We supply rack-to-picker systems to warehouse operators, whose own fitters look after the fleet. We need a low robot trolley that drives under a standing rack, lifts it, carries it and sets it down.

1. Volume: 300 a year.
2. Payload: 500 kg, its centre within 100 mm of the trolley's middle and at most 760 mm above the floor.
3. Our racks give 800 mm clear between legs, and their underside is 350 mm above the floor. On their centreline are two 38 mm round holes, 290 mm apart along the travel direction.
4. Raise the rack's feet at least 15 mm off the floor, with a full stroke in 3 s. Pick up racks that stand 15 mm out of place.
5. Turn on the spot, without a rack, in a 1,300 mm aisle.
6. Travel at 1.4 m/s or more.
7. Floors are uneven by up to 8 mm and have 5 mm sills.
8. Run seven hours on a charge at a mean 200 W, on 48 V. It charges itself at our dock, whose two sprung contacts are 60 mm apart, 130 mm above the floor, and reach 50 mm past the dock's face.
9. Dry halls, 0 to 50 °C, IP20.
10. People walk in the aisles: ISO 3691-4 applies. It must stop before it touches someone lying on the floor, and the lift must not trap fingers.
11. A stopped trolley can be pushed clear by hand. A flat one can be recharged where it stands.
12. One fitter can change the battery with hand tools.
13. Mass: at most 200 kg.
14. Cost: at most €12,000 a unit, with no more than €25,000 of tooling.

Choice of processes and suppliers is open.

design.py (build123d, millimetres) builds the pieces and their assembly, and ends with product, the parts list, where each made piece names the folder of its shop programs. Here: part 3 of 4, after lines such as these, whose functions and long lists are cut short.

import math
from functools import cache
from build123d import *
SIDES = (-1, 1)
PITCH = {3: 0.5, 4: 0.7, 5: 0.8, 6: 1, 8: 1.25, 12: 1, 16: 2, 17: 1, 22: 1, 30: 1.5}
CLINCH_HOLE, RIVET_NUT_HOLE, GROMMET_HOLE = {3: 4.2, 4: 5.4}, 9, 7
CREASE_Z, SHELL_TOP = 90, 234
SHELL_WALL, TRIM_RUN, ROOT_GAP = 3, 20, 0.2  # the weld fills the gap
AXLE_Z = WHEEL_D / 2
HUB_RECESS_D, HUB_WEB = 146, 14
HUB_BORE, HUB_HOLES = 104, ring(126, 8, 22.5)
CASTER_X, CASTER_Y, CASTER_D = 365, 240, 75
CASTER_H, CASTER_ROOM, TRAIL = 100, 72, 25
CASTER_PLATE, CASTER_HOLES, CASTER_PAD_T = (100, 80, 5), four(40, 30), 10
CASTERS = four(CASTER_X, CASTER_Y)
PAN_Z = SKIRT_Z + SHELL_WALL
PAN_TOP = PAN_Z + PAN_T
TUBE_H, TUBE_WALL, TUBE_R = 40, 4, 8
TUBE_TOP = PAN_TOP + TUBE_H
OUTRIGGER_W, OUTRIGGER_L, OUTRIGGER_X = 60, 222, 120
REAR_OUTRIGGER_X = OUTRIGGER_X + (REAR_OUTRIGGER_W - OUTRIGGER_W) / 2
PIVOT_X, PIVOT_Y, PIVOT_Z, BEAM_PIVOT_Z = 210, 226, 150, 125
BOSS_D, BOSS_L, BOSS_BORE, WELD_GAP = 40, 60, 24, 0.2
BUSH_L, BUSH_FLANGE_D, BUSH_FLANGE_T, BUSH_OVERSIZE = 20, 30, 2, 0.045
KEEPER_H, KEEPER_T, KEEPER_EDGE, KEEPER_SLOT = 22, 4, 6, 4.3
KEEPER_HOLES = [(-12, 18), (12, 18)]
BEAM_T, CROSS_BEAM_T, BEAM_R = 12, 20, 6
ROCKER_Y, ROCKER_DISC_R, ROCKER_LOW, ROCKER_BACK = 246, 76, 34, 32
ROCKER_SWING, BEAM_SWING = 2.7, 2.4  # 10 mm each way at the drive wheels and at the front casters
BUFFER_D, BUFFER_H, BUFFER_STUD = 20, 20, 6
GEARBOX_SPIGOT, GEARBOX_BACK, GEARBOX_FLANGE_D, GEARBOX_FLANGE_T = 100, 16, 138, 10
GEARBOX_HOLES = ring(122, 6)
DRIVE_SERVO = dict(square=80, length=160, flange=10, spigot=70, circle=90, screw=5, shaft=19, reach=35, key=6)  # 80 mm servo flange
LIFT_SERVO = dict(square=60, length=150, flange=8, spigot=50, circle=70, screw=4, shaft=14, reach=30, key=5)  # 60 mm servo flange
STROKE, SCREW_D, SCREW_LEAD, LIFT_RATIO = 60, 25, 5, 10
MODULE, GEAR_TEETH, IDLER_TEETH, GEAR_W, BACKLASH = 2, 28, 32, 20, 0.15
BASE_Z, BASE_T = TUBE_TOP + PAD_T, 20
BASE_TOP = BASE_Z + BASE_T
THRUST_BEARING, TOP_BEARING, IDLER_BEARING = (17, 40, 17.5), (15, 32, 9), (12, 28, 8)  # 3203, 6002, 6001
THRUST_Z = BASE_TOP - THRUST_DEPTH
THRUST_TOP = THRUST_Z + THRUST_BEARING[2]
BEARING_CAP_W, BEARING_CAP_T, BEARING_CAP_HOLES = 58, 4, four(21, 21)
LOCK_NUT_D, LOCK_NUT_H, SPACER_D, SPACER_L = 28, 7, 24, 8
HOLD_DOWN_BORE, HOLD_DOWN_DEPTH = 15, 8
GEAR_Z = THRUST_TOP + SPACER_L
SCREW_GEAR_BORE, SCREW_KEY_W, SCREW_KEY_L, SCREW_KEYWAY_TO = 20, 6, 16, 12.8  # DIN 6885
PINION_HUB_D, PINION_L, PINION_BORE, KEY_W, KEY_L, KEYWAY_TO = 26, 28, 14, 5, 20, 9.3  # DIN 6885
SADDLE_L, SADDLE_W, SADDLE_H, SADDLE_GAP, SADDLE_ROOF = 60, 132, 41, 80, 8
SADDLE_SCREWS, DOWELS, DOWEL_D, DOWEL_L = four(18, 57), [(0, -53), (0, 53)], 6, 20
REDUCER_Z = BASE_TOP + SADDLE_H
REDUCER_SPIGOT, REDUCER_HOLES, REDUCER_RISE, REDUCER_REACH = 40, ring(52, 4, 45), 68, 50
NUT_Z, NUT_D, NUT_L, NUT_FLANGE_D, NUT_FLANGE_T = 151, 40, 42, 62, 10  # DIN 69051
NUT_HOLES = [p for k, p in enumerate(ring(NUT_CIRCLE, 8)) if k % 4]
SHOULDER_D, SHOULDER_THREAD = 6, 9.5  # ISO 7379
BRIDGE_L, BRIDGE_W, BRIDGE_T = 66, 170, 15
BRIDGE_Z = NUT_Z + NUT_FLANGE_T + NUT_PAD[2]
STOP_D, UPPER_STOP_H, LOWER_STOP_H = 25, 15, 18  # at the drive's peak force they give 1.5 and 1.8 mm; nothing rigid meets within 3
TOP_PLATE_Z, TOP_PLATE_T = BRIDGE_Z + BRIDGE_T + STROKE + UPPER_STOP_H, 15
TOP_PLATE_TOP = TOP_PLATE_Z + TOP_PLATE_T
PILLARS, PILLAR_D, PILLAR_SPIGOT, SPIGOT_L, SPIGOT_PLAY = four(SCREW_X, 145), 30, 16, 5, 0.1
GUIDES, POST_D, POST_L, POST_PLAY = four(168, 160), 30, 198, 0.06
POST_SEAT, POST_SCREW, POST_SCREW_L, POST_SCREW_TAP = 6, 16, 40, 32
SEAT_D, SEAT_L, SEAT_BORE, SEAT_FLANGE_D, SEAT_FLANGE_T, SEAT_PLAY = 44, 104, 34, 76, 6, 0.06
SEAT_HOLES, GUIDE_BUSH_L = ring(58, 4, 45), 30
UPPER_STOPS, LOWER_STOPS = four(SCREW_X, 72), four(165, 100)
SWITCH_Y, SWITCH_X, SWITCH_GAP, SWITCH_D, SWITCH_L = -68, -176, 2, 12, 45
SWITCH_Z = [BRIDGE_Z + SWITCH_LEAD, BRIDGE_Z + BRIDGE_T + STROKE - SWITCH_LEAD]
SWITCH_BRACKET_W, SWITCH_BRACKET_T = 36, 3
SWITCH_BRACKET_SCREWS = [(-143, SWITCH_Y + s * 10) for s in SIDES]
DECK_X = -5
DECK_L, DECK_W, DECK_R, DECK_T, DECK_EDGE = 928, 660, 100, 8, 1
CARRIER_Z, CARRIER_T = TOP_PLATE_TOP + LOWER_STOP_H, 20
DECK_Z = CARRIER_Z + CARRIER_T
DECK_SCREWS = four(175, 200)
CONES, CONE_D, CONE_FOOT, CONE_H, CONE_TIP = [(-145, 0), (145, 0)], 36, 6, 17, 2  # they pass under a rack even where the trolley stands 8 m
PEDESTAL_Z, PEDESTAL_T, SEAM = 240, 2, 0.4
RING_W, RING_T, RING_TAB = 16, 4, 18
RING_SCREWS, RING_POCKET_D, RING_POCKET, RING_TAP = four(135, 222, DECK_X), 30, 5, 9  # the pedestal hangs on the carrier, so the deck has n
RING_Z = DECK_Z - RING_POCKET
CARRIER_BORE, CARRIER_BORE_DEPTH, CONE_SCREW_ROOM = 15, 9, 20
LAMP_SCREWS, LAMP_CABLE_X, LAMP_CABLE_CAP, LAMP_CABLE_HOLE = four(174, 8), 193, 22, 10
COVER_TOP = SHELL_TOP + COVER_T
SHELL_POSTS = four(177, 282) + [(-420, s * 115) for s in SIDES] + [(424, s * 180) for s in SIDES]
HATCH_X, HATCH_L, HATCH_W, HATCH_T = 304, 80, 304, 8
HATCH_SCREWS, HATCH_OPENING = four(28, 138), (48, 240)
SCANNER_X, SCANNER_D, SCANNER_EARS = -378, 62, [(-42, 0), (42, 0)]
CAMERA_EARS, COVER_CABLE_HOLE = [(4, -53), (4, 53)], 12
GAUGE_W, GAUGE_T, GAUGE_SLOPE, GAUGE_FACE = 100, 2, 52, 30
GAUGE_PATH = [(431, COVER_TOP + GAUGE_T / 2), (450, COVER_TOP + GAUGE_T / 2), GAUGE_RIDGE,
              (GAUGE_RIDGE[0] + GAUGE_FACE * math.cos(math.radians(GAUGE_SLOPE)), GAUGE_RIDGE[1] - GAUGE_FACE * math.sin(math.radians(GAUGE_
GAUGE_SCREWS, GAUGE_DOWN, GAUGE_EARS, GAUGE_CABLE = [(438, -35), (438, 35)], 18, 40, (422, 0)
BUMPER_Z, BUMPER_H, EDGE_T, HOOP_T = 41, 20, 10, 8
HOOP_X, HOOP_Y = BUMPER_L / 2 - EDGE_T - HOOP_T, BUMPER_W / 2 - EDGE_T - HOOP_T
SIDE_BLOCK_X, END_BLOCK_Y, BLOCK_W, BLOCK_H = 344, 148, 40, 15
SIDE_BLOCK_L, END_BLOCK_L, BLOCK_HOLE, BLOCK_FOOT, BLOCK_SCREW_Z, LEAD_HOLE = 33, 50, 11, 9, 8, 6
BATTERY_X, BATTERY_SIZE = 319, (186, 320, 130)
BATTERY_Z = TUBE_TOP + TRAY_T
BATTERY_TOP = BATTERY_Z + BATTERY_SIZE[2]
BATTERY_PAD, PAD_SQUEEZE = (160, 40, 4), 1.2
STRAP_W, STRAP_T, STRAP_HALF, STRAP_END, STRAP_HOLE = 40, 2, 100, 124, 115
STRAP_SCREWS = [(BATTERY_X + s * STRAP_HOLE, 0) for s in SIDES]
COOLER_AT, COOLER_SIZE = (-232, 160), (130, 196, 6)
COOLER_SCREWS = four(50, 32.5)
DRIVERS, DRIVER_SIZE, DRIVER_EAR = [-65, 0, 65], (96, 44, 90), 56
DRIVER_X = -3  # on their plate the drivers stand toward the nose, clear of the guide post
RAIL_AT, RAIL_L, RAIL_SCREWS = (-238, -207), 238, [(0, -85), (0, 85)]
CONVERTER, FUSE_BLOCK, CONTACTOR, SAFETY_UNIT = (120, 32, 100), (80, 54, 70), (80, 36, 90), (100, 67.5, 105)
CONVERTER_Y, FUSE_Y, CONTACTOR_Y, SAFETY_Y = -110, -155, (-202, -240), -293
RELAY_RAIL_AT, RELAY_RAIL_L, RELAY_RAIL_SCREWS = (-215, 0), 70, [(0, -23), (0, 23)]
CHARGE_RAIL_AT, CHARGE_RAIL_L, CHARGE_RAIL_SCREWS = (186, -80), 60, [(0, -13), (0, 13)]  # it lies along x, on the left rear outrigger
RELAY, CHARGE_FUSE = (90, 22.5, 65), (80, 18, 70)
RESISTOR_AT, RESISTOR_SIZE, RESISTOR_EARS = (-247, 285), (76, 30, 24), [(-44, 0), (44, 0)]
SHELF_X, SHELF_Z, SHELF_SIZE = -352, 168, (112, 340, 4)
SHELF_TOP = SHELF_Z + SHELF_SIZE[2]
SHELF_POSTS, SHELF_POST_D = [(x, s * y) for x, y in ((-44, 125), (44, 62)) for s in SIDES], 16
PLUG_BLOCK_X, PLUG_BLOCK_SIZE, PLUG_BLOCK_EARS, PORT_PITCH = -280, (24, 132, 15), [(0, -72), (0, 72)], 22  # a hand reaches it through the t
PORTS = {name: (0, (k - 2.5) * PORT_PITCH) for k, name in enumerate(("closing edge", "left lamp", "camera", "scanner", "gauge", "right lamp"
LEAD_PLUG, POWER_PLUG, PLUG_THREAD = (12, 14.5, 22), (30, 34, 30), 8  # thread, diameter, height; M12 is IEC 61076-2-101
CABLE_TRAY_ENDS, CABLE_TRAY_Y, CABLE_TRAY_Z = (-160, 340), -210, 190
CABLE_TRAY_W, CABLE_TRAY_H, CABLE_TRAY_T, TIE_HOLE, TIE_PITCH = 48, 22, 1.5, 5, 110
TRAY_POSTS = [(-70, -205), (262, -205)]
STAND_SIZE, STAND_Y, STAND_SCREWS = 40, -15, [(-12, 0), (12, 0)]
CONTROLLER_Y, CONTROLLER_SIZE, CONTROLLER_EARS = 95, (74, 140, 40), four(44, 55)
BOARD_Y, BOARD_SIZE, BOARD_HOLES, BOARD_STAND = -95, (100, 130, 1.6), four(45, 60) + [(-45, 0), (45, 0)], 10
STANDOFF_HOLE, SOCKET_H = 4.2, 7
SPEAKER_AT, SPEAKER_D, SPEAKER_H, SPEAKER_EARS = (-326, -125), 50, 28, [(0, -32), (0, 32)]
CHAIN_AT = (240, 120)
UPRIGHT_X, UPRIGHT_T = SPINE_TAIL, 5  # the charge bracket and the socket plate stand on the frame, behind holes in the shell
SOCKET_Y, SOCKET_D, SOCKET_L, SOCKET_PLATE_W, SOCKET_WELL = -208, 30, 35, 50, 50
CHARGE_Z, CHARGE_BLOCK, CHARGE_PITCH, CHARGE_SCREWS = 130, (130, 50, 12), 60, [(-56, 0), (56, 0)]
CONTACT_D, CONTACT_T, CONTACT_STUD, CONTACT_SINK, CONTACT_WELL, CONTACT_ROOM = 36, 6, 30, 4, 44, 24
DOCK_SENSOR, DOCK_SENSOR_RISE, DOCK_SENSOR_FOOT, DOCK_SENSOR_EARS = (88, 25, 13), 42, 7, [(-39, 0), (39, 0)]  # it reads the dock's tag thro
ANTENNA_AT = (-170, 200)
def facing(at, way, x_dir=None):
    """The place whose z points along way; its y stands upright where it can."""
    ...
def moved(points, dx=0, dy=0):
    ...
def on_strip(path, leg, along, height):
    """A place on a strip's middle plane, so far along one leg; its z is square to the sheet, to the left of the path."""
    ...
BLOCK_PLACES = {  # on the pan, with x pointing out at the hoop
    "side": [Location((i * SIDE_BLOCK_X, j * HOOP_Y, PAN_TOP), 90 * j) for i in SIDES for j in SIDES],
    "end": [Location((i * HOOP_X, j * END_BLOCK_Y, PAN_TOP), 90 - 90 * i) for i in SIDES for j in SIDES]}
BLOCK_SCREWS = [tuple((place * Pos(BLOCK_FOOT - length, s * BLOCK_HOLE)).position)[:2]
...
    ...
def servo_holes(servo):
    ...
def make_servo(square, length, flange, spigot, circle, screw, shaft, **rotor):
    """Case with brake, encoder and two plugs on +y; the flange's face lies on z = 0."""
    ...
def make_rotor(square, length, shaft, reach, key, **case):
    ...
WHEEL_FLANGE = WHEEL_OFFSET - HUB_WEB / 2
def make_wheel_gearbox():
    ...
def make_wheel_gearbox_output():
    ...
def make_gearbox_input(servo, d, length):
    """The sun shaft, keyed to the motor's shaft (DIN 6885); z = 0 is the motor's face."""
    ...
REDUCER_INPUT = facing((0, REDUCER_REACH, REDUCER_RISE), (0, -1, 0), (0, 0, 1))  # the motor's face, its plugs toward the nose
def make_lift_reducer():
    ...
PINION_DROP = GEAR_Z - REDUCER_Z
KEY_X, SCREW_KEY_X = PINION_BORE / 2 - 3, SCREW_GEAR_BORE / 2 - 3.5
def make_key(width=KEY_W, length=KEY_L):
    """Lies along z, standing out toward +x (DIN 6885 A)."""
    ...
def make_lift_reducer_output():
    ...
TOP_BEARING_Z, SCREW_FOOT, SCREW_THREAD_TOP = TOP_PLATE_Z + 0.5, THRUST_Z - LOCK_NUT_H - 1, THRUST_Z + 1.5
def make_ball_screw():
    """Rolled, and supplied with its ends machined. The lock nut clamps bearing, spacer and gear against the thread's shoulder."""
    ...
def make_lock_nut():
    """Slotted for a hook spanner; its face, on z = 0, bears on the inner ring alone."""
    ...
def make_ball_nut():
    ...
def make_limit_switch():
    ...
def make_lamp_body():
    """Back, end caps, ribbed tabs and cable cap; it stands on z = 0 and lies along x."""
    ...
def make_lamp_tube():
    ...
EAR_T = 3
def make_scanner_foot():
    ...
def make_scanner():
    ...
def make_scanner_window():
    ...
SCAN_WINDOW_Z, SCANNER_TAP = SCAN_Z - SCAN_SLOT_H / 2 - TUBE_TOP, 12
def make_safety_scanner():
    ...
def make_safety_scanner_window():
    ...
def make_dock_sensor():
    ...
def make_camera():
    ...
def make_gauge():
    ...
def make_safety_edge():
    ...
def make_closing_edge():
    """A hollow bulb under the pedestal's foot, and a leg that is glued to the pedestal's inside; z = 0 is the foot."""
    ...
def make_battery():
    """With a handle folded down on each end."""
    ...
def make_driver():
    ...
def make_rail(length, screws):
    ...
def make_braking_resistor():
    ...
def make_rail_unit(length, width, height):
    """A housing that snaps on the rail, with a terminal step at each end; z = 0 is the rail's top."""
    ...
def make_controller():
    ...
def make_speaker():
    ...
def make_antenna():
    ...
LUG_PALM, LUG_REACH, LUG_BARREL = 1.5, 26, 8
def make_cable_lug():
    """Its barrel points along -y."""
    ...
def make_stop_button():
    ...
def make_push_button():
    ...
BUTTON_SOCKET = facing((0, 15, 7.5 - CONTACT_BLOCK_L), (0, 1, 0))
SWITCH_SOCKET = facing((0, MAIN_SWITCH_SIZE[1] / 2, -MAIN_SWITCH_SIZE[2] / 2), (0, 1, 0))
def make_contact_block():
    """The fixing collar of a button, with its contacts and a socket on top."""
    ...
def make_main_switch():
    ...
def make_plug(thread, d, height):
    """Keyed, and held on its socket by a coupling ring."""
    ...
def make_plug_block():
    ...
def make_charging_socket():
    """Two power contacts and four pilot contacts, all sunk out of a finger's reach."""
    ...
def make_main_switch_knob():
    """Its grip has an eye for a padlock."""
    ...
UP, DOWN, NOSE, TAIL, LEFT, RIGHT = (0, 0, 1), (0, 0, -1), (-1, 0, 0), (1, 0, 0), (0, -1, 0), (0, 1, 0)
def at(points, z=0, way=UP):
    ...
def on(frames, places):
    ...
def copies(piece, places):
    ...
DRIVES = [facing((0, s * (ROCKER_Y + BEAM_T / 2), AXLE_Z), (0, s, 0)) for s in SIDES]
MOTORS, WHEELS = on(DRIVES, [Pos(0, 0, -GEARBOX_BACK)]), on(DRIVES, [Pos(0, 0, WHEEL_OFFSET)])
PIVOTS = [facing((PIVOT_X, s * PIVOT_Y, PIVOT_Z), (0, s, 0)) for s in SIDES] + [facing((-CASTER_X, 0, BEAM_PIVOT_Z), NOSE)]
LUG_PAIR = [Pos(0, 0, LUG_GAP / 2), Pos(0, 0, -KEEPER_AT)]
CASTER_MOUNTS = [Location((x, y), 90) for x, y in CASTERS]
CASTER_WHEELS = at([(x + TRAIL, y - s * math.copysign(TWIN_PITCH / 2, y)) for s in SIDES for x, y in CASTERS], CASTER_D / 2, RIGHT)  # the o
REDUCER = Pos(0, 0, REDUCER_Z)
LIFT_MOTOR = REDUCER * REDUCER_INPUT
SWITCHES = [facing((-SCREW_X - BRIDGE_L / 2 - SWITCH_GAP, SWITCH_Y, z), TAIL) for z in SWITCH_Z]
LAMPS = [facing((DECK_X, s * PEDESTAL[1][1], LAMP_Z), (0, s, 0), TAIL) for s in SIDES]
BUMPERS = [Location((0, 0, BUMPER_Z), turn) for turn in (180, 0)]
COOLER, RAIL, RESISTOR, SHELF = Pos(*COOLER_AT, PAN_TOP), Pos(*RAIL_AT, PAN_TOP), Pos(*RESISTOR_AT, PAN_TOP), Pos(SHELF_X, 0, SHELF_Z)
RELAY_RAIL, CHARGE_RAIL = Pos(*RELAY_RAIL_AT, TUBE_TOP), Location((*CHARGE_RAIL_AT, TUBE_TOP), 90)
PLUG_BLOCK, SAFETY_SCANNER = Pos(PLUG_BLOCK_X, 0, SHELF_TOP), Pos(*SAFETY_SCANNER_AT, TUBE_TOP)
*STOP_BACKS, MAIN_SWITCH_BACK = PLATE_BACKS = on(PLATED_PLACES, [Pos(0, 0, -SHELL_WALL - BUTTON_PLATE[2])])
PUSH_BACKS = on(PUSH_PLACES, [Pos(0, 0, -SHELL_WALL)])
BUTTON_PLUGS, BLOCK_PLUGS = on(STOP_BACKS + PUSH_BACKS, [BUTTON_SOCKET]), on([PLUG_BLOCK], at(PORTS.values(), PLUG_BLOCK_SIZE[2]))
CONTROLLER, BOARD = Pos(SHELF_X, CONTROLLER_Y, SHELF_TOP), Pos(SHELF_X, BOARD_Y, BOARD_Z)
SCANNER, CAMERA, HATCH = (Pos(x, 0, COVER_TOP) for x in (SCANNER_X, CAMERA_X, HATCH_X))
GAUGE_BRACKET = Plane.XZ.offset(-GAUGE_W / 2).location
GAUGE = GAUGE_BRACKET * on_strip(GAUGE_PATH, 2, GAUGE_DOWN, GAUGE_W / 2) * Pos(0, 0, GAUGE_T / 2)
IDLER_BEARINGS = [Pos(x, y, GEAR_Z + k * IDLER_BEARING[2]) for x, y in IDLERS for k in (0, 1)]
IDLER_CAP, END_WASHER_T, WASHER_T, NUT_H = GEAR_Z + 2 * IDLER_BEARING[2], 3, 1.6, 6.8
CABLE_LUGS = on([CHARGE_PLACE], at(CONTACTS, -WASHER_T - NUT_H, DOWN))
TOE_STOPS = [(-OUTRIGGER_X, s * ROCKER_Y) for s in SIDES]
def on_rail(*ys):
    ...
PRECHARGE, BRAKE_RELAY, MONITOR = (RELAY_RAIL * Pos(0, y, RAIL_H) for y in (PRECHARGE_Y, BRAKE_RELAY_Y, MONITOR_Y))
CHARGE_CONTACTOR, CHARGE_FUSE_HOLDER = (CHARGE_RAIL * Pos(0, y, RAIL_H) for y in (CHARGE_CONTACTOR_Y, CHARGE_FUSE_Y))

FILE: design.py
def outriggers(x):
    return [Location((x, s * OUTRIGGER_Y, PAN_TOP + TUBE_H / 2), 90 * s) for s in SIDES]


if __name__ == "__main__":
    assembly = Compound(children=[
        Pos(0, 0, PAN_Z) * make_floor_pan(),  # Floor pan-1
        Pos(0, 0, PAN_TOP + TUBE_H / 2) * make_spine(),  # Spine-1
        *copies(make_outrigger(), outriggers(-OUTRIGGER_X)),  # Outrigger
        *copies(make_rear_outrigger(), outriggers(REAR_OUTRIGGER_X)),  # Rear outrigger
        *copies(make_lift_pad(), at(SCREWS, TUBE_TOP)),  # Lift pad
        PIVOTS[2] * LUG_PAIR[0] * make_pivot_lug(),  # Pivot lug-1
        PIVOTS[2] * LUG_PAIR[1] * make_rear_pivot_lug(),  # Rear pivot lug-1
        *copies(make_rocker_lug(), on(at([(PIVOT_X, s * PIVOT_Y) for s in SIDES], PIVOT_Z, LEFT), LUG_PAIR)),  # Rocker lug
        Pos(BATTERY_X, 0, TUBE_TOP) * make_battery_tray(),  # Battery tray-1
        SOCKET_PLACE * Pos(0, 0, -UPRIGHT_T) * make_socket_plate(),  # Socket plate-1
        CHARGE_PLACE * Pos(0, 0, -UPRIGHT_T) * make_charge_bracket(),  # Charge bracket-1
        *copies(make_ring(6, RIVET_NUT_HOLE, 14), at(TOE_STOPS + STRAP_SCREWS, TUBE_TOP, DOWN)),  # Rivet nut
        *copies(make_buffer(STOP_D), at(TOE_STOPS, TUBE_TOP)),  # Toe stop
        *copies(make_buffer(), at(PAN_BUFFERS, PAN_TOP)),  # Buffer

        *copies(make_rocker_arm(), [facing((0, s * ROCKER_Y + BEAM_T / 2, AXLE_Z), LEFT) for s in SIDES]),  # Rocker arm
        facing((-CASTER_X - CROSS_BEAM_T / 2, 0, BEAM_PIVOT_Z), TAIL) * make_cross_beam(),  # Cross beam-1
        *copies(make_pivot_boss(), PIVOTS),  # Pivot boss
        *copies(make_pivot_bush(), on(PIVOTS, [facing((0, 0, s * BOSS_L / 2), (0, 0, s)) for s in SIDES])),  # Pivot bush
        *copies(make_pivot_pin(), PIVOTS),  # Pivot pin
        *copies(make_pin_keeper(), on(PIVOTS, [Pos(0, 0, KEEPER_AT)])),  # Pin keeper
        *copies(make_cap_screw(6, 12), on(PIVOTS, at(KEEPER_HOLES, KEEPER_AT + KEEPER_T))),  # Keeper screw
        *copies(make_caster_pad(), on(CASTER_MOUNTS, [Pos(0, 0, CASTER_H)])),  # Caster pad
        *copies(make_caster_plate(), CASTER_MOUNTS),  # Caster plate
        *copies(make_caster_fork(), at(CASTERS)),  # Caster fork
        *copies(make_caster_wheel(), CASTER_WHEELS),  # Caster wheel
        *copies(make_cap_screw(8, 16), on(CASTER_MOUNTS, at(CASTER_HOLES, CASTER_H - CASTER_PLATE[2], DOWN))),  # Caster screw

        *copies(make_wheel_gearbox(), DRIVES),  # Wheel gearbox
        *copies(make_wheel_gearbox_output(), DRIVES),  # Wheel gearbox output
        *copies(make_gearbox_input(DRIVE_SERVO, 34, GEARBOX_BACK + 51.9), MOTORS),  # Wheel gearbox input
        *copies(make_cap_screw(8, 20), on(DRIVES, at(GEARBOX_HOLES, -BEAM_T, DOWN))),  # Gearbox screw
        *copies(make_servo(**DRIVE_SERVO), MOTORS),  # Drive motor
        *copies(make_rotor(**DRIVE_SERVO), MOTORS),  # Drive motor rotor
        *copies(make_cap_screw(5, 20), on(MOTORS, at(servo_holes(DRIVE_SERVO), -DRIVE_SERVO["flange"], DOWN))),  # Drive motor screw
        *copies(make_wheel_hub(), WHEELS),  # Wheel hub
        *copies(make_tyre(), WHEELS),  # Tyre
        *copies(make_cap_screw(8, 25), on(WHEELS, at(HUB_HOLES, HUB_WEB / 2))),  # Wheel screw

        Pos(0, 0, BASE_Z) * make_lift_base(),  # Lift base-1
        *copies(make_cap_screw(8, 20), at(HOLD_DOWNS, BASE_TOP - HOLD_DOWN_DEPTH)),  # Lift base screw
        *copies(make_inner_ring(*THRUST_BEARING), at(SCREWS, THRUST_Z)),  # Thrust bearing inner
        *copies(make_outer_ring(*THRUST_BEARING), at(SCREWS, THRUST_Z)),  # Thrust bearing outer
        *copies(make_bearing_cap(), at(SCREWS, THRUST_TOP)),  # Bearing cap
        *copies(make_button_screw(5, 16), at(BEARING_CAP_SCREWS, THRUST_TOP + BEARING_CAP_T)),  # Bearing cap screw
        *copies(make_ball_screw(), at(SCREWS)),  # Ball screw

        *copies(make_ball_nut(), at(SCREWS, NUT_Z)),  # Ball nut
        *copies(make_screw_gear(), at(SCREWS, GEAR_Z)),  # Screw gear
        *copies(make_key(SCREW_KEY_W, SCREW_KEY_L), at(moved(SCREWS, SCREW_KEY_X), GEAR_Z + GEAR_W / 2)),  # Screw key
        *copies(make_ring(17.1, SPACER_D, SPACER_L), at(SCREWS, THRUST_TOP)),  # Support ring
        *copies(make_lock_nut(), at(SCREWS, THRUST_Z, DOWN)),  # Lock nut
        *copies(make_idler_stud(), at(IDLERS, BASE_TOP)),  # Idler stud
        *copies(make_idler_gear(), on(at(IDLERS, GEAR_Z), [Rot(0, 0, 180 / IDLER_TEETH)])),  # Idler gear
        *copies(make_inner_ring(*IDLER_BEARING), IDLER_BEARINGS),  # Idler bearing inner
        *copies(make_outer_ring(*IDLER_BEARING), IDLER_BEARINGS),  # Idler bearing outer
        *copies(make_ring(6.4, 17, END_WASHER_T), at(IDLERS, IDLER_CAP)),  # Idler washer
        *copies(make_cap_screw(6, 45), at(IDLERS, IDLER_CAP + END_WASHER_T)),  # Idler screw
        Pos(0, 0, BASE_TOP) * make_motor_saddle(),  # Motor saddle-1
        *copies(make_dowel(), at(DOWELS, BASE_TOP - 12)),  # Saddle dowel
        *copies(make_cap_screw(6, 55), at(SADDLE_SCREWS, REDUCER_Z)),  # Saddle screw
        REDUCER * make_lift_reducer(),  # Lift reducer-1
        REDUCER * make_lift_reducer_output(),  # Lift reducer output-1
        LIFT_MOTOR * make_gearbox_input(LIFT_SERVO, 24, REDUCER_REACH + 10),  # Lift reducer input-1
        *copies(make_button_screw(5, 16), at(REDUCER_HOLES, REDUCER_Z - SADDLE_ROOF, DOWN)),  # Reducer screw
        Pos(KEY_X, 0, GEAR_Z + PINION_L / 2) * make_key(),  # Pinion key-1
        Pos(0, 0, GEAR_Z) * make_pinion(),  # Pinion-1
        Pos(0, 0, GEAR_Z - END_WASHER_T) * make_ring(5.3, 20, END_WASHER_T),  # Pinion washer-1
        facing((0, 0, GEAR_Z - END_WASHER_T), DOWN) * make_cap_screw(5, 12),  # Pinion screw-1
        LIFT_MOTOR * make_servo(**LIFT_SERVO),  # Lift motor-1
        LIFT_MOTOR * make_rotor(**LIFT_SERVO),  # Lift motor rotor-1
        *copies(make_cap_screw(4, 16), on([LIFT_MOTOR], at(servo_holes(LIFT_SERVO), -LIFT_SERVO["flange"], DOWN))),  # Lift motor screw
        *copies(make_nut_bridge(), at(SCREWS, BRIDGE_Z)),  # Nut bridge
        *copies(make_nut_pad(), at(SCREWS, NUT_Z + NUT_FLANGE_T)),  # Nut pad
        *copies(make_shoulder_screw(BRIDGE_Z - NUT_Z), on(at(SCREWS), at(NUT_HOLES, NUT_Z, DOWN))),  # Ball nut screw
        *copies(make_side_plate(), at(SIDE_PLATES, BRIDGE_Z + BRIDGE_T)),  # Side plate
        *copies(make_cap_screw(8, 30), at(SIDE_PLATE_SCREWS, BRIDGE_Z, DOWN)),  # Side plate screw
        *copies(make_lift_pillar(), at(PILLARS, BASE_TOP)),  # Lift pillar
        *copies(make_button_screw(8, 30), at(PILLARS, BASE_Z, DOWN)),  # Pillar foot screw
        *copies(make_button_screw(8, 25), at(PILLARS, TOP_PLATE_TOP)),  # Pillar top screw
        Pos(0, 0, TOP_PLATE_Z) * make_lift_top_plate(),  # Lift top plate-1
        *copies(make_inner_ring(*TOP_BEARING), at(SCREWS, TOP_BEARING_Z)),  # Top bearing inner
        *copies(make_outer_ring(*TOP_BEARING), at(SCREWS, TOP_BEARING_Z)),  # Top bearing outer
        *copies(make_guide_seat(), at(GUIDES, TOP_PLATE_TOP)),  # Guide seat
        *copies(make_ring(POST_D + POST_PLAY, SEAT_BORE + BUSH_OVERSIZE, GUIDE_BUSH_L), at(GUIDES, TOP_PLATE_TOP - SEAT_L + 1) + at(GUIDES, TOP_PLATE_TOP + SEAT_FLANGE_T - 1, DOWN)),  # Guide bush
        *copies(make_sunk_screw(6, 20), at(SEAT_SCREWS, TOP_PLATE_TOP + SEAT_FLANGE_T - 0.08)),  # Guide seat screw
        *copies(make_buffer(STOP_D, LOWER_STOP_H), at(LOWER_STOPS, TOP_PLATE_TOP)),  # Lower stop
        *copies(make_buffer(STOP_D, UPPER_STOP_H), at(UPPER_STOPS, TOP_PLATE_Z, DOWN)),  # Upper stop
        Plane.XZ.offset(-SWITCH_Y - SWITCH_BRACKET_W / 2).location * make_switch_bracket(),  # Switch bracket-1
        *copies(make_cap_screw(5, 12), at(SWITCH_BRACKET_SCREWS, BASE_TOP + SWITCH_BRACKET_T)),  # Switch bracket screw
        *copies(make_limit_switch(), SWITCHES),  # Limit switch
        *copies(make_nut(SWITCH_D, 17, 4), [facing((SWITCH_X + s * SWITCH_BRACKET_T / 2, SWITCH_Y, z), (s, 0, 0)) for s in SIDES for z in SWITCH_Z]),  # Switch nut

        Pos(0, 0, CARRIER_Z) * make_carrier(),  # Carrier-1
        *copies(make_guide_post(), at(GUIDES, CARRIER_Z + POST_SEAT)),  # Guide post
        *copies(make_sunk_screw(POST_SCREW, POST_SCREW_L), at(GUIDES, DECK_Z - 0.1)),  # Guide post screw
        *copies(make_cap_screw(8, 25), at(SIDE_PLATE_SCREWS, DECK_Z - CARRIER_BORE_DEPTH)),  # Carrier screw
        Pos(0, 0, PEDESTAL_Z) * make_left_pedestal(),  # Left pedestal-1
        Pos(0, 0, PEDESTAL_Z) * make_right_pedestal(),  # Right pedestal-1
        Pos(0, 0, PEDESTAL_Z) * make_closing_edge(),  # Closing edge-1
        Pos(0, 0, RING_Z) * make_pedestal_ring(),  # Pedestal ring-1
        *copies(make_sunk_screw(4, 10), at(RING_SCREWS, RING_Z + RING_T - 0.12)),  # Pedestal screw
        *copies(make_lamp_body(), LAMPS),  # Lamp body
        *copies(make_lamp_tube(), LAMPS),  # Lamp tube
        *copies(make_button_screw(3, 6), on(LAMPS, at(LAMP_SCREWS, 4))),  # Lamp screw
        Pos(DECK_X, 0, DECK_Z) * make_deck(),  # Deck-1
        *copies(make_sunk_screw(8, 25), at(moved(DECK_SCREWS, DECK_X), DECK_Z + DECK_T - 0.09)),  # Deck screw
        *copies(make_locating_cone(), at(moved(CONES, DECK_X), DECK_Z + DECK_T)),  # Locating cone
        *copies(make_cap_screw(8, 16), at(moved(CONES, DECK_X), DECK_Z, DOWN)),  # Cone screw

        Pos(BATTERY_X, 0, BATTERY_Z) * make_battery(),  # Battery-1
        Pos(BATTERY_X, 0, BATTERY_TOP - PAD_SQUEEZE) * make_battery_pad(),  # Battery pad-1
        facing((BATTERY_X, STRAP_W / 2, TUBE_TOP), LEFT) * make_battery_strap(),  # Battery strap-1
        *copies(make_cap_screw(6, 12), at(STRAP_SCREWS, TUBE_TOP + STRAP_T)),  # Strap screw
        COOLER * make_cooling_plate(),  # Cooling plate-1
        *copies(make_button_screw(5, 12), on([COOLER], at(COOLER_SCREWS, COOLER_SIZE[2]))),  # Cooling plate screw
        *copies(make_driver(), on([COOLER], [Pos(DRIVER_X, y, COOLER_SIZE[2]) for y in DRIVERS])),  # Servo driver
        *copies(make_button_screw(4, 8), on([COOLER], at(DRIVER_SCREWS, COOLER_SIZE[2] + EAR_T))),  # Driver screw
        RESISTOR * make_braking_resistor(),  # Braking resistor-1
        *copies(make_button_screw(4, 8), on([RESISTOR], at(RESISTOR_EARS, EAR_T))),  # Resistor screw
        RAIL * make_rail(RAIL_L, RAIL_SCREWS),  # Mounting rail-1
        RELAY_RAIL * make_rail(RELAY_RAIL_L, RELAY_RAIL_SCREWS),  # Relay rail-1
        CHARGE_RAIL * make_rail(CHARGE_RAIL_L, CHARGE_RAIL_SCREWS),  # Charge rail-1
        *copies(make_button_screw(4, 6), on([RAIL], at(RAIL_SCREWS, 1)) + on([RELAY_RAIL], at(RELAY_RAIL_SCREWS, 1)) + on([CHARGE_RAIL], at(CHARGE_RAIL_SCREWS, 1))),  # Rail screw
        *copies(make_rail_unit(*CONVERTER), on_rail(CONVERTER_Y)),  # Converter
        *copies(make_rail_unit(*FUSE_BLOCK), on_rail(FUSE_Y)),  # Fuse block
        *copies(make_rail_unit(*CONTACTOR), on_rail(*CONTACTOR_Y) + [CHARGE_CONTACTOR]),  # Contactor
        CHARGE_FUSE_HOLDER * make_rail_unit(*CHARGE_FUSE),  # Charge fuse-1
        PRECHARGE * make_rail_unit(*RELAY),  # Precharge relay-1
        BRAKE_RELAY * make_rail_unit(*RELAY),  # Brake relay-1
        MONITOR * make_rail_unit(*RELAY),  # Speed monitor-1
        *copies(make_rail_unit(*SAFETY_UNIT), on_rail(SAFETY_Y)),  # Safety controller
        Pos(*STAND_AT, PAN_TOP) * make_scanner_stand(),  # Scanner stand-1
        SAFETY_SCANNER * make_safety_scanner(),  # Safety scanner-1
        SAFETY_SCANNER * make_safety_scanner_window(),  # Safety scanner window-1
        *copies(make_cap_screw(5, 55), at(moved(STAND_SCREWS, *STAND_AT), PAN_Z, DOWN)),  # Stand screw
        *copies(make_tray_post(), at(TRAY_POSTS, PAN_TOP)),  # Tray post
        *copies(make_button_screw(5, 16), at(TRAY_POSTS, PAN_Z, DOWN)),  # Tray post screw
        facing((CABLE_TRAY_ENDS[0], CABLE_TRAY_Y, CABLE_TRAY_Z), TAIL) * make_cable_tray(),  # Cable tray-1
        *copies(make_button_screw(5, 12), at(TRAY_POSTS, CABLE_TRAY_Z + CABLE_TRAY_T)),  # Cable tray screw
        *copies(make_shelf_post(), at(moved(SHELF_POSTS, SHELF_X), PAN_TOP)),  # Shelf post
        *copies(make_shell_post(), at(SHELL_POSTS, PAN_TOP)),  # Shell post
        *copies(make_button_screw(5, 16), at(moved(SHELF_POSTS, SHELF_X) + SHELL_POSTS, PAN_Z, DOWN)),  # Post screw
        SHELF * make_controller_shelf(),  # Controller shelf-1
        *copies(make_button_screw(5, 12), at(moved(SHELF_POSTS, SHELF_X), SHELF_TOP)),  # Shelf screw
        CONTROLLER * make_controller(),  # Navigation controller-1
        *copies(make_button_screw(4, 8), on([CONTROLLER], at(CONTROLLER_EARS, EAR_T))),  # Controller screw
        *copies(make_ring(3, STANDOFF_HOLE, BOARD_STAND), on([BOARD], at(BOARD_HOLES, -BOARD_STAND))),  # Board standoff
        BOARD * make_io_board(),  # IO board-1
        *copies(make_button_screw(3, 8), on([BOARD], at(BOARD_HOLES, BOARD_SIZE[2]))),  # Board screw
        PLUG_BLOCK * make_plug_block(),  # Plug block-1
        *copies(make_button_screw(4, 8), on([PLUG_BLOCK], at(PLUG_BLOCK_EARS, EAR_T))),  # Plug block screw
        Pos(*SPEAKER_AT, PAN_TOP) * make_speaker(),  # Speaker-1
        *copies(make_button_screw(4, 8), at(moved(SPEAKER_EARS, *SPEAKER_AT), PAN_TOP + EAR_T)),  # Speaker screw
        facing((*CHAIN_AT, PAN_Z), DOWN) * make_button_screw(5, 8),  # Earthing screw-1

        make_skirt(),  # Skirt-1
        *copies(make_side_block(), BLOCK_PLACES["side"]),  # Side block
        *copies(make_end_block(), BLOCK_PLACES["end"]),  # End block
        *copies(make_cap_screw(5, 20), at(BLOCK_SCREWS, PAN_TOP + BLOCK_H)),  # Block screw
        *copies(make_bumper_hoop(), BUMPERS),  # Bumper hoop
        *copies(make_sunk_screw(5, 16), on(on(BUMPERS, HOOP_SCREWS), [Pos(0, 0, -0.1)])),  # Hoop screw
        *copies(make_ring(4, LEAD_HOLE + 0.08, HOOP_T), [facing((s * HOOP_X, -END_BLOCK_Y, PAN_TOP + BLOCK_SCREW_Z), (s, 0, 0)) for s in SIDES]),  # Lead bush
        *copies(make_safety_edge(), BUMPERS),  # Safety edge

        make_shell(),  # Shell-1
        make_seam_strip(),  # Seam strip-1
        *copies(make_button_plate(), PLATE_BACKS),  # Button plate
        *copies(make_stop_button(), STOP_PLACES),  # Stop button
        *copies(make_contact_block(), STOP_BACKS),  # Stop contacts
        MAIN_SWITCH * make_main_switch_knob(),  # Main switch knob-1
        MAIN_SWITCH_BACK * make_main_switch(),  # Main switch-1
        MAIN_SWITCH_BACK * SWITCH_SOCKET * make_plug(*POWER_PLUG),  # Power plug-1
        *copies(make_push_button(), PUSH_PLACES),  # Push button
        *copies(make_contact_block(), PUSH_BACKS),  # Button contacts
        *copies(make_plug(*LEAD_PLUG), BUTTON_PLUGS + BLOCK_PLUGS),  # Lead plug
        SOCKET_PLACE * make_charging_socket(),  # Charging socket-1
        SOCKET_PLACE * facing((0, 0, -UPRIGHT_T), DOWN) * make_nut(SOCKET_D, 36, 6),  # Socket nut-1
        CHARGE_PLACE * Pos(0, DOCK_SENSOR_RISE) * make_dock_sensor(),  # Dock sensor-1
        *copies(make_cap_screw(4, 12), on([CHARGE_PLACE], at(DOCK_SENSOR_SCREWS, DOCK_SENSOR_FOOT))),  # Dock sensor screw
        CHARGE_PLACE * make_charge_block(),  # Charge block-1
        *copies(make_button_screw(5, 20), on([CHARGE_PLACE], at(CHARGE_SCREWS, CHARGE_BLOCK[2]))),  # Charge block screw
        *copies(make_charge_contact(), on([CHARGE_PLACE], at(CONTACTS, CHARGE_BLOCK[2] - CONTACT_SINK))),  # Charge contact
        *copies(make_ring(8.4, 16, WASHER_T), on([CHARGE_PLACE], at(CONTACTS, 0, DOWN))),  # Contact washer
        *copies(make_nut(8, 13, NUT_H), on([CHARGE_PLACE], at(CONTACTS, -WASHER_T, DOWN)) + on(CABLE_LUGS, [Pos(0, 0, LUG_PALM)])),  # Contact nut
        *copies(make_cable_lug(), CABLE_LUGS),  # Cable lug
        end_wall(-1, *ANTENNA_AT) * Pos(0, 0, -SHELL_WALL) * make_antenna(),  # Antenna-1

        Pos(0, 0, SHELL_TOP) * make_top_cover(),  # Top cover-1
        Pos(0, 0, COVER_TOP) * make_left_collar(),  # Left collar-1
        Pos(0, 0, COVER_TOP) * make_right_collar(),  # Right collar-1
        *copies(make_clinch_nut(4), at(COVER_NUTS, SHELL_TOP, DOWN)),  # Cover nut
        *copies(make_button_screw(5, 16), at(SHELL_POSTS, COVER_TOP)),  # Cover screw
        SCANNER * make_scanner_foot(),  # Scanner foot-1
        SCANNER * make_scanner(),  # Laser scanner-1
        SCANNER * make_scanner_window(),  # Scanner window-1
        *copies(make_cap_screw(4, 10), on([SCANNER], at(SCANNER_EARS, EAR_T + 3))),  # Scanner screw
        CAMERA * make_camera(),  # Obstacle camera-1
        *copies(make_button_screw(4, 8), on([CAMERA], at(CAMERA_EARS, EAR_T))),  # Camera screw
        GAUGE_BRACKET * make_gauge_bracket(),  # Gauge bracket-1
        *copies(make_button_screw(4, 6), at(GAUGE_SCREWS, COVER_TOP + GAUGE_T)),  # Gauge bracket screw
        *copies(make_grommet(), [GAUGE_BRACKET * on_strip(GAUGE_PATH, *GAUGE_HOLES[-1][:3]), Pos(*GAUGE_CABLE, COVER_TOP - 1)]),  # Grommet
        *copies(make_clinch_nut(3), on([GAUGE], at([(0, s * GAUGE_EARS) for s in SIDES], -GAUGE_T, DOWN))),  # Gauge nut
        GAUGE * make_gauge(),  # Battery gauge-1
        *copies(make_button_screw(3, 6), on([GAUGE], at([(0, s * GAUGE_EARS) for s in SIDES], 2))),  # Gauge screw
        HATCH * make_hatch(),  # Hatch-1
        *copies(make_sunk_screw(4, 12), on([HATCH], at(HATCH_SCREWS, HATCH_T - 0.12))),  # Hatch screw
    ])

    def n(piece, first, last=None):
        """The names of a run of copies."""
        return [f"{piece}-{k}" for k in range(first, (last or first) + 1)]

    def share(piece, each, k):
        """The copies that go with the kth of several like units."""
        return n(piece, each * (k - 1) + 1, each * k)

    def made(material, finish, *names, **more):
        return {name: {"folder": name.lower().replace(" ", "_"), "material": material, "finish": finish, **more} for name in names}

    def bought(what, material, finish, grams, **more):
        return {"bought": what, "material": material, "finish": finish, "grams": grams, **more}

    def thread(d, place, length, male=False):
        return {"male": male, "d": d, "pitch": PITCH[d], "from": list(place.position), "to": list((place * Pos(0, 0, -length)).position)}

    def threads(d, places, length):
        return [thread(d, place, length) for place in places]

    STEEL, SHEET, TURNING, ALLOY, GEAR_STEEL = "mild steel S235", "steel DC01", "free-cutting steel 11SMnPb30", "aluminium 6061-T6", "steel C45"
    BLUE, BLACK, FRAME_GREY, SHELL_GREY, AMBER = "#2c32ff paint", "#141416 paint", "#34363a paint", "#30302f paint", "#f0a028 plastic"
    CASTER = "twin-wheel swivel caster 2 x 75 x 20, crowned polyurethane 95 Shore A, double ball race, 250 kg"
    WHEEL_GEARBOX = "planetary wheel gearbox 20:1, 160 N m, sealed wheel bearings for 6 kN"
    DRIVE_MOTOR = "servo motor 48 V 750 W 3000 rpm 2.4 N m, with 2500-line encoder and 24 V service brake 1.3 N m, for stops of 400 J"
    LIFT_REDUCER = "right-angle planetary gearbox 10:1, size 60, 15 N m"
    LIFT_SERVO_NAME = "servo motor 48 V 400 W 3000 rpm 1.27 N m, with 2500-line encoder and 24 V brake 1.5 N m"
    BALL_SCREW, THRUST = "rolled ball screw 25 x 5 with flanged nut", "double-row angular-contact ball bearing 3203-2RS"
    LAMP, LIDAR = "LED tube lamp 24 V 5 W, green", "2D laser scanner 24 V 4 W, 240 degrees, with zone outputs"
    STOP, PUSH = "emergency stop button 22 mm, 2 NC contacts, M12 socket", "push button 22 mm, 24 V, two contacts, M12 socket; the power button latches"
    SAFETY_LIDAR, SOCKET = "safety laser scanner 24 V 6 W, type 3, PL d, protective field 3 m", "panel socket M30, touch-proof, 2 x 58 V 40 A and 4 pilot contacts"
    ISOLATOR, RAIL_NAME = "battery isolator 58 V 100 A, 22 mm mount, with padlock knob and two-pole socket", "top-hat rail 35 x 7.5, EN 60715"
    button_socket, switch_socket = (thread(size[0], place * Pos(0, 0, PLUG_THREAD), PLUG_THREAD, True) for size, place in ((LEAD_PLUG, BUTTON_SOCKET), (POWER_PLUG, SWITCH_SOCKET)))

    pieces = {
        **made(STEEL, FRAME_GREY, "Lift pad", "Pivot lug", "Rear pivot lug", "Rocker lug", "Battery tray", "Rocker arm", "Pivot boss", "Caster pad", "Socket plate", "Charge bracket"),
        **made("structural steel S355", FRAME_GREY, "Floor pan", "Spine", "Outrigger", "Rear outrigger", "Cross beam"),
        **made("structural steel S355", "zinc steel", "Bearing cap"),
        **made(STEEL, "zinc steel", "Pin keeper", "Battery strap", "Nut bridge", "Switch bracket", "Button plate"),
        **made(STEEL, BLACK, "Wheel hub"),
        **made("structural steel S355", BLACK, "Bumper hoop"),
        **made(SHEET, BLACK, "Top cover", "Left collar", "Right collar", "Gauge bracket"),
        **made(SHEET, BLUE, "Left pedestal", "Right pedestal"),
        **made(STEEL, BLUE, "Pedestal ring"),
        **made(TURNING, "blackened steel", "Idler stud"),
        **made(TURNING, BLUE, "Locating cone"),
        **made(GEAR_STEEL, "blackened steel", "Pinion", "Idler gear", "Screw gear", "Pivot pin"),
        **made("hardened shaft steel", "chrome", "Guide post"),
        **made(ALLOY, "aluminium", "Lift base", "Lift top plate", "Lift pillar", "Motor saddle", "Side plate", "Guide seat", "Carrier", "Shell post", "Shelf post", "Tray post",
               "Cooling plate", "Controller shelf", "Scanner stand"),
        **made("aluminium 5052-H32", "aluminium", "Cable tray"),
        **made(ALLOY, BLACK, "Side block", "End block"),
        **made(ALLOY, BLUE, "Deck"),
        **made("ABS V0", SHELL_GREY, "Shell", "Skirt"),
        **made("acetal (POM)", "black plastic", "Hatch", "Charge block"),
        **made("rubber", AMBER, "Tyre"),
        **made("rubber", "#c87828 plastic", "Nut pad"),
        **made("foam", "black rubber", "Battery pad"),
        **made("copper", "copper", "Charge contact"),
        **made("FR4", "green", "IO board"),

        "Buffer": bought("rubber buffer 20 x 20 with M6 stud", "rubber", "black rubber", 14, threads=[thread(6, Pos(0, 0, 0), 10, True)]),
        **{name: bought(f"polyurethane stop {STOP_D} x {height}, 95 Shore A, with M6 stud", "TPU", "#c87828 plastic", grams, threads=[thread(6, Pos(0, 0, 0), 10, True)])
           for name, height, grams in (("Lower stop", LOWER_STOP_H, 19), ("Upper stop", UPPER_STOP_H, 17), ("Toe stop", BUFFER_H, 20))},
        "Rivet nut": bought("blind rivet nut M6, flush head", STEEL, "zinc steel", 4, threads=[thread(6, Pos(0, 0, 14), 14)]),  # drawn without its bulge
        "Pivot bush": bought("flanged bronze plain bush 20 x 24 x 20", "sintered bronze", "bronze", 26),
        "Guide bush": bought("wrapped bronze plain bush 30 x 34 x 30", "phosphor bronze", "bronze", 53),
        "Guide post screw": bought("countersunk socket screw ISO 10642 M16 x 40, 10.9", "alloy steel 42CrMo4", "blackened steel", 74,
                                   threads=[thread(POST_SCREW, Pos(0, 0, -9), POST_SCREW_L - 9, True)]),
        "Ball nut screw": bought("shoulder screw ISO 7379, 6 x 16, M5", "alloy steel 42CrMo4", "blackened steel", 8,
                                 threads=[thread(5, Pos(0, 0, NUT_Z - BRIDGE_Z), SHOULDER_THREAD, True)]),
        "Caster plate": bought(CASTER, STEEL, "zinc steel", 480),
        "Caster fork": bought(CASTER, STEEL, "zinc steel", 480),
        "Caster wheel": bought(CASTER, "TPU", "#e08a20 plastic", 260),

        "Wheel gearbox": bought(WHEEL_GEARBOX, "steel C45", "blackened steel", 2500, threads=threads(8, at(GEARBOX_HOLES, 0, DOWN), GEARBOX_FLANGE_T)
                                + threads(5, at(servo_holes(DRIVE_SERVO), -GEARBOX_BACK, DOWN), 13)),
        "Wheel gearbox output": bought(WHEEL_GEARBOX, "steel C45", "blackened steel", 2200, threads=threads(8, at(HUB_HOLES, WHEEL_FLANGE), 16)),
        "Wheel gearbox input": bought(WHEEL_GEARBOX, "steel C45", "steel", 300),
        "Drive motor": bought(DRIVE_MOTOR, "aluminium", "#1c1c1e paint", 2700),
        "Drive motor rotor": bought(DRIVE_MOTOR, "steel C45", "steel", 800),
        "Lift reducer": bought(LIFT_REDUCER, "aluminium", "aluminium", 1500, threads=threads(5, at(REDUCER_HOLES, 0, DOWN), 10)
                               + threads(4, on([REDUCER_INPUT], at(servo_holes(LIFT_SERVO), 0, DOWN)), 11)),
        "Lift reducer output": bought(LIFT_REDUCER, "steel C45", "steel", 150, threads=threads(5, at([(0, 0)], PINION_DROP + 0.5, DOWN), 13.5)),
        "Lift reducer input": bought(LIFT_REDUCER, "steel C45", "steel", 150),
        "Lift motor": bought(LIFT_SERVO_NAME, "aluminium", "#1c1c1e paint", 1400),
        "Lift motor rotor": bought(LIFT_SERVO_NAME, "steel C45", "steel", 400),
        "Ball screw": bought(BALL_SCREW, "bearing steel 100Cr6", "steel", 560, threads=[thread(17, Pos(0, 0, SCREW_THREAD_TOP), SCREW_THREAD_TOP - SCREW_FOOT, True)]),
        "Ball nut": bought(BALL_SCREW, "bearing steel 100Cr6", "steel", 320),
        "Thrust bearing inner": bought(THRUST, "bearing steel 100Cr6", "steel", 33),
        "Thrust bearing outer": bought(THRUST, "bearing steel 100Cr6", "steel", 63),
        "Screw key": bought("parallel key DIN 6885 A 6 x 6 x 16", "steel C45", "steel", 4),
        "Support ring": bought("spacer ring 17 x 24 x 8, ground", "steel C45", "steel", 14),
        "Lock nut": bought("self-locking slotted shaft nut M17 x 1", "steel C45", "zinc steel", 18, threads=[thread(17, Pos(0, 0, LOCK_NUT_H), LOCK_NUT_H)]),
        "Pinion key": bought("parallel key DIN 6885 A 5 x 5 x 20", "steel C45", "steel", 4),
        "Idler washer": bought("thick washer DIN 7349, 6.4 x 17 x 3", STEEL, "zinc steel", 5),
        "Pinion washer": bought("shaft-end washer 5.3 x 20 x 3", STEEL, "zinc steel", 7),
        "Limit switch": bought("inductive proximity sensor M12, 24 V PNP, 4 mm", "brass C360", "nickel", 25, threads=[thread(12, Pos(0, 0, 0), SWITCH_L - 6, True)]),
        "Switch nut": bought("sensor lock nut M12 x 1", "brass C360", "nickel", 4, threads=[thread(12, Pos(0, 0, 4), 4)]),
        "Lamp body": bought(LAMP, "PC", "black plastic", 70),
        "Lamp tube": bought(LAMP, "PC", "#08e014 plastic", 90),
        "Battery": bought("LiFePO4 battery 48 V 30 Ah with BMS protection, thermistor, isolator and two folding handles", STEEL, "#24406e paint", 15000),
        "Servo driver": bought("servo driver 48 V, 20 A, 60 A peak, CAN, with 24 V logic input, two-channel safe torque off, encoder output, chopper and brake output", "aluminium", "#202226 paint", 450),
        "Braking resistor": bought("braking resistor 2 ohm 100 W, in an aluminium case", "aluminium", "aluminium", 140),
        "Mounting rail": bought(f"{RAIL_NAME}, {RAIL_L} long", STEEL, "zinc steel", 80),
        "Relay rail": bought(f"{RAIL_NAME}, {RELAY_RAIL_L} long", STEEL, "zinc steel", 23),
        "Charge rail": bought(f"{RAIL_NAME}, {CHARGE_RAIL_L} long", STEEL, "zinc steel", 20),
        "Converter": bought("DC-DC converter 48 V to 24 V 120 W, with remote on/off, for rail", "aluminium", "aluminium", 500),
        "Fuse block": bought("fuse block 58 V for rail: 50 A drives, 6 A converter, minus bar", "PA6 V0", "#d8d8d0 plastic", 250),
        "Contactor": bought("DC contactor 48 V 80 A, 24 V coil with suppressor, mirror contact, for rail", "PA6 V0", "#55585c plastic", 380),
        "Charge fuse": bought("fuse holder 58 V with 40 A fuse, for rail", "PA6 V0", "#d8d8d0 plastic", 70),
        "Precharge relay": bought("precharge relay 48 V with 22 ohm pulse resistor, 24 V coil, for rail", "PA6 V0", "#55585c plastic", 130),
        "Brake relay": bought("force-guided relay 24 V 6 A with diode terminals, for rail", "PA6 V0", "#e8c818 plastic", 120),
        "Safety controller": bought("safety controller 24 V 5 W, 28 inputs and 8 outputs, for rail", "PA6 V0", "#e8c818 plastic", 420),
        "Speed monitor": bought("safe speed and direction monitor 24 V 3 W, for two encoders, for rail", "PA6 V0", "#e8c818 plastic", 130),
        "Safety scanner": bought(SAFETY_LIDAR, "aluminium", "#e8c818 paint", 580, threads=threads(5, at(moved(STAND_SCREWS, 0, STAND_Y), 0, DOWN), SCANNER_TAP)),
        "Safety scanner window": bought(SAFETY_LIDAR, "PC", "#101018 plastic", 90),
        "Dock sensor": bought("coded RFID safety sensor 24 V 1 W, 15 mm", "PA6", "#e8c818 plastic", 45),
        "Charging socket": bought(SOCKET, "PA6 V0", "black plastic", 60, threads=[thread(SOCKET_D, Pos(0, 0, 0), SOCKET_L, True)]),
        "Socket nut": bought("lock nut M30 x 1.5", "brass C360", "nickel", 20, threads=[thread(SOCKET_D, Pos(0, 0, 6), 6)]),
        "Plug block": bought("passive distribution block with six coded M12 sockets", "PA6 V0", "black plastic", 120,
                             threads=[thread(12, place, PLUG_THREAD, True) for place in at(PORTS.values(), PLUG_BLOCK_SIZE[2] + PLUG_THREAD)]),
        "Lead plug": bought("M12 plug with coupling ring, on its lead", "PA6", "black plastic", 10, threads=[thread(12, Pos(0, 0, PLUG_THREAD), PLUG_THREAD)]),
        "Power plug": bought("two-pole plug 58 V 100 A, angled, with M30 coupling ring", "PA6 V0", "black plastic", 70, threads=[thread(30, Pos(0, 0, PLUG_THREAD), PLUG_THREAD)]),
        "Navigation controller": bought("navigation controller 24 V 15 W with inertial unit, CAN and Wi-Fi", "aluminium", "#60656c paint", 600),
        "Speaker": bought("warning sounder 24 V 2 W", "ABS", "black plastic", 60),
        "Cable lug": bought("tubular cable lug 10 mm2, M8", "copper", "steel", 6),
        "Lead bush": bought("nylon cable bush 4 x 6 x 8", "PA6", "black plastic", 0.2),
        "Grommet": bought("rubber grommet 4.5 x 7 x 2", "rubber EPDM", "black rubber", 0.3),
        "Antenna": bought("self-adhesive Wi-Fi antenna", "ABS", "black plastic", 12),
        "Safety edge": bought("pressure-sensitive safety edge 20 x 10, cut to length", "rubber EPDM", "#323231 rubber", 200),
        "Closing edge": bought("miniature pressure-sensitive closing edge 4 x 3 with fixing leg, made up as a loop", "rubber EPDM", "black rubber", 60),
        "Seam strip": bought("extruded ABS strip 20 x 2, cut to length", "ABS V0", "black plastic", 130),
        "Stop button": bought(STOP, "PA6", "red plastic", 30, threads=[thread(22, Pos(0, 0, 0), 16, True)]),
        "Stop contacts": bought(STOP, "PA6", "black plastic", 25, threads=[thread(22, Pos(0, 0, 0), 14), button_socket]),
        "Main switch knob": bought(ISOLATOR, "PA6", "red plastic", 25, threads=[thread(22, Pos(0, 0, 0), 16, True)]),
        "Main switch": bought(ISOLATOR, "PA6 V0", "black plastic", 150, threads=[thread(22, Pos(0, 0, 0), 14), switch_socket]),
        "Push button": bought(PUSH, "stainless steel 304", "steel", 25, threads=[thread(22, Pos(0, 0, 0), 16, True)]),
        "Button contacts": bought(PUSH, "PA6", "black plastic", 20, threads=[thread(22, Pos(0, 0, 0), 14), button_socket]),
        "Scanner foot": bought(LIDAR, "PC", "black plastic", 20),
        "Laser scanner": bought(LIDAR, "aluminium", BLUE, 170),
        "Scanner window": bought(LIDAR, "PC", "#101018 plastic", 40),
        "Obstacle camera": bought("depth camera 5 V 2 W", "aluminium", "#c4c4c0 paint", 60),
        "Battery gauge": bought("battery gauge 24 V 0.5 W, CAN", "PC", "#2c32ff plastic", 15),

        **{name: {"bought": standard} for standard, names in {
            "BEARING 6001": ["Idler bearing inner", "Idler bearing outer"],
            "BEARING 6002": ["Top bearing inner", "Top bearing outer"],
            "ISO2338 6x20": ["Saddle dowel"],
            "CLINCH M3": ["Gauge nut"],
            "CLINCH M4": ["Cover nut"],
            "STANDOFF M3x10": ["Board standoff"],
            "ISO7089 M8": ["Contact washer"],
            "ISO4032 M8": ["Contact nut"],
            "ISO4762 M4x10": ["Scanner screw"],
            "ISO4762 M4x12": ["Dock sensor screw"],
            "ISO4762 M4x16": ["Lift motor screw"],
            "ISO4762 M5x12": ["Pinion screw", "Switch bracket screw"],
            "ISO4762 M5x20": ["Drive motor screw", "Block screw"],
            "ISO4762 M5x55": ["Stand screw"],
            "ISO4762 M6x12": ["Keeper screw", "Strap screw"],
            "ISO4762 M6x45": ["Idler screw"],
            "ISO4762 M6x55": ["Saddle screw"],
            "ISO4762 M8x16": ["Caster screw", "Cone screw"],
            "ISO4762 M8x20": ["Gearbox screw", "Lift base screw"],
            "ISO4762 M8x25": ["Wheel screw", "Carrier screw"],
            "ISO4762 M8x30": ["Side plate screw"],
            "ISO7380 M3x6": ["Gauge screw", "Lamp screw"],
            "ISO7380 M3x8": ["Board screw"],
            "ISO7380 M4x6": ["Rail screw", "Gauge bracket screw"],
            "ISO7380 M4x8": ["Driver screw", "Controller screw", "Speaker screw", "Resistor screw", "Camera screw", "Plug block screw"],
            "ISO7380 M5x8": ["Earthing screw"],
            "ISO7380 M5x12": ["Cooling plate screw", "Shelf screw", "Cable tray screw"],
            "ISO7380 M5x16": ["Post screw", "Tray post screw", "Cover screw", "Reducer screw", "Bearing cap screw"],
            "ISO7380 M5x20": ["Charge block screw"],
            "ISO7380 M8x25": ["Pillar top screw"],
            "ISO7380 M8x30": ["Pillar foot screw"],
            "ISO10642 M4x10": ["Pedestal screw"],
            "ISO10642 M4x12": ["Hatch screw"],
            "ISO10642 M5x16": ["Hoop screw"],
            "ISO10642 M6x20": ["Guide seat screw"],
            "ISO10642 M8x25": ["Deck screw"],
        }.items() for name in names},
    }

    HANDS, ENDS = {1: "left", 2: "right"}, {1: "front", 2: "rear"}
    CORNERS = {1: "front left", 2: "front right", 3: "rear left", 4: "rear right"}
    BEAMS = {1: "left rocker", 2: "right rocker", 3: "cross beam"}
    BEAM_PLATES = {1: "Rocker arm-1", 2: "Rocker arm-2", 3: "Cross beam-1"}
    BEAM_CASTERS = {1: [3], 2: [4], 3: [1, 2]}
    TWINS = {0: "caster wheel", len(CORNERS): "inner caster wheel"}

    bodies = {"frame": ["Floor pan-1"]}
    for k, beam in BEAMS.items():
        bodies[beam] = [BEAM_PLATES[k], f"Pivot boss-{k}", *share("Pivot bush", 2, k)]
        for c in BEAM_CASTERS[k]:
            bodies[beam] += [f"Caster pad-{c}", f"Caster plate-{c}", *share("Caster screw", 4, c)]
    for k, hand in HANDS.items():
        bodies[f"{hand} rocker"] += [f"Wheel gearbox-{k}", f"Drive motor-{k}", *share("Gearbox screw", 6, k), *share("Drive motor screw", 4, k)]
        bodies[f"{hand} wheel"] = [f"Wheel hub-{k}", f"Tyre-{k}", f"Wheel gearbox output-{k}", *share("Wheel screw", 8, k)]
        bodies[f"{hand} rotor"] = [f"Drive motor rotor-{k}", f"Wheel gearbox input-{k}"]
    for k, corner in CORNERS.items():
        bodies[f"{corner} fork"] = [f"Caster fork-{k}"]
        for more, twin in TWINS.items():
            bodies[f"{corner} {twin}"] = [f"Caster wheel-{k + more}"]
    for k, end in ENDS.items():
        bodies[f"{end} screw"] = [f"{piece}-{k}" for piece in ("Ball screw", "Screw gear", "Screw key", "Support ring", "Lock nut", "Thrust bearing inner", "Top bearing inner")]
        bodies[f"{end} idler"] = [f"Idler gear-{k}", *share("Idler bearing outer", 2, k)]
    bodies["pinion"] = ["Pinion-1", "Lift reducer output-1", "Pinion key-1", "Pinion washer-1", "Pinion screw-1"]
    bodies["lift rotor"] = ["Lift motor rotor-1", "Lift reducer input-1"]
    bodies["deck"] = ["Deck-1", "Carrier-1", "Left pedestal-1", "Right pedestal-1", "Closing edge-1", "Pedestal ring-1"] + [name for piece, count in {
        "Ball nut": 2, "Nut pad": 2, "Nut bridge": 2, "Ball nut screw": 12, "Side plate": 4, "Side plate screw": 8, "Guide post": 4, "Guide post screw": 4, "Carrier screw": 8,
        "Pedestal screw": 4, "Lamp body": 2, "Lamp tube": 2, "Lamp screw": 8, "Deck screw": 4, "Locating cone": 2, "Cone screw": 2}.items() for name in n(piece, 1, count)]

    # The welds are MIG fillets, stitched on the thin sheet. The body's seam is hot-air welded over its backing strip, sanded flush and painted.
    # Screws are set with medium thread lock; those that pass plastic have a nylon patch instead.
    OUTRIGGERS = n("Outrigger", 1, 2) + n("Rear outrigger", 1, 2)
    joins = [[name, "Floor pan-1", "weld"] for name in ["Spine-1", *OUTRIGGERS, "Pivot lug-1", "Socket plate-1", "Charge bracket-1"]]
    joins += [[name, "Spine-1", "weld"] for name in [*OUTRIGGERS, *n("Lift pad", 1, 2), "Pivot lug-1", "Rear pivot lug-1", "Battery tray-1", "Charge bracket-1"]]
    joins += [[name, tube, "crimp"] for name, tube in zip(n("Rivet nut", 1, 4), ("Outrigger-1", "Outrigger-2", "Spine-1", "Spine-1"))]  # upset behind the wall
    joins += [["Skirt-1", "Shell-1", "weld"], ["Seam strip-1", "Shell-1", "glue"], ["Seam strip-1", "Skirt-1", "glue"], ["Left collar-1", "Right collar-1", "weld"]]
    for hand in ("Right", "Left"):
        joins += [[f"{hand} collar-1", "Top cover-1", "weld"], [f"{hand} pedestal-1", "Pedestal ring-1", "weld"], ["Closing edge-1", f"{hand} pedestal-1", "glue"]]
    # Clinch nuts and standoffs are pressed until the sheet flows into their grooves, which are not drawn
    joins += [[name, "Top cover-1", "press"] for name in n("Cover nut", 1, len(COVER_NUTS))]
    joins += [[name, "Gauge bracket-1", "press"] for name in n("Gauge nut", 1, 2)]
    joins += [[name, "Controller shelf-1", "press"] for name in n("Board standoff", 1, len(BOARD_HOLES))]
    joins += [[name, "Lift base-1", "press"] for name in n("Saddle dowel", 1, 2) + n("Thrust bearing outer", 1, 2)]
    RAIL_UNITS = {"Mounting rail-1": ["Converter-1", "Fuse block-1", *n("Contactor", 1, 2), "Safety controller-1"],
                  "Relay rail-1": ["Precharge relay-1", "Brake relay-1", "Speed monitor-1"], "Charge rail-1": ["Contactor-3", "Charge fuse-1"]}
    joins += [[name, rail, "snap"] for rail, units in RAIL_UNITS.items() for name in units]
    joins += [[f"Guide bush-{k + more}", f"Guide seat-{k}", "press"] for k in CORNERS for more in (0, 4)]
    joins += [["Pinion key-1", "Lift reducer output-1", "press"], ["Antenna-1", "Shell-1", "glue"], ["Battery pad-1", "Battery strap-1", "glue"],
              ["Grommet-1", "Gauge bracket-1", "snap"], ["Grommet-2", "Top cover-1", "snap"]]  # the grommets are squeezed through their holes
    for k in BEAMS:
        joins += [[name, BEAM_PLATES[k], "weld"] for name in [f"Pivot boss-{k}", *[f"Caster pad-{c}" for c in BEAM_CASTERS[k]]]]
        joins += [[name, f"Pivot boss-{k}", "press"] for name in share("Pivot bush", 2, k)]
    for k in (1, 2):
        joins += [[name, f"Rear outrigger-{k}", "weld"] for name in share("Rocker lug", 2, k)]
        joins += [[name, f"Lift pad-{k}", "weld"] for name in OUTRIGGERS[2 * k - 2:2 * k]]
        joins += [[name, f"Idler gear-{k}", "press"] for name in share("Idler bearing outer", 2, k)]
        joins += [[f"Tyre-{k}", f"Wheel hub-{k}", "overmould"], [f"Screw key-{k}", f"Ball screw-{k}", "press"],
                  [f"Thrust bearing inner-{k}", f"Ball screw-{k}", "press"], [f"Top bearing inner-{k}", f"Ball screw-{k}", "press"],
                  [f"Safety edge-{k}", f"Bumper hoop-{k}", "glue"], [f"Lead bush-{k}", f"Bumper hoop-{k}", "press"]]

    def hinge(name, parent, point, axis, moves=None, **more):
        return {"name": name, "type": "hinge", "on": parent, "moves": moves or name, "at": list(point), "axis": list(axis), **more}

    # The floor sets each of the three beams, and the robot's weight keeps them there.
    joints = [{"name": "lift", "type": "slide", "on": "frame", "moves": "deck", "at": [0, 0, CARRIER_Z], "axis": list(UP), "range": [0, STROKE]},
              hinge("cross beam", "frame", PIVOTS[2].position, TAIL, range=[-BEAM_SWING, BEAM_SWING], holds_by="load"),
              hinge("pinion", "frame", (0, 0, GEAR_Z), UP), hinge("lift rotor", "frame", LIFT_MOTOR.position, RIGHT)]
    stops = [{"joint": "lift", "at": 0, "between": ["Carrier-1", "Lower stop-1"]}, {"joint": "lift", "at": STROKE, "between": ["Nut bridge-1", "Upper stop-1"]},
             {"joint": "cross beam", "at": BEAM_SWING, "between": ["Cross beam-1", "Buffer-3"]},
             {"joint": "cross beam", "at": -BEAM_SWING, "between": ["Cross beam-1", "Buffer-4"]}]
    couples, drives, LIFT_SPEED = [], [], 3000 / 60 / LIFT_RATIO * SCREW_LEAD
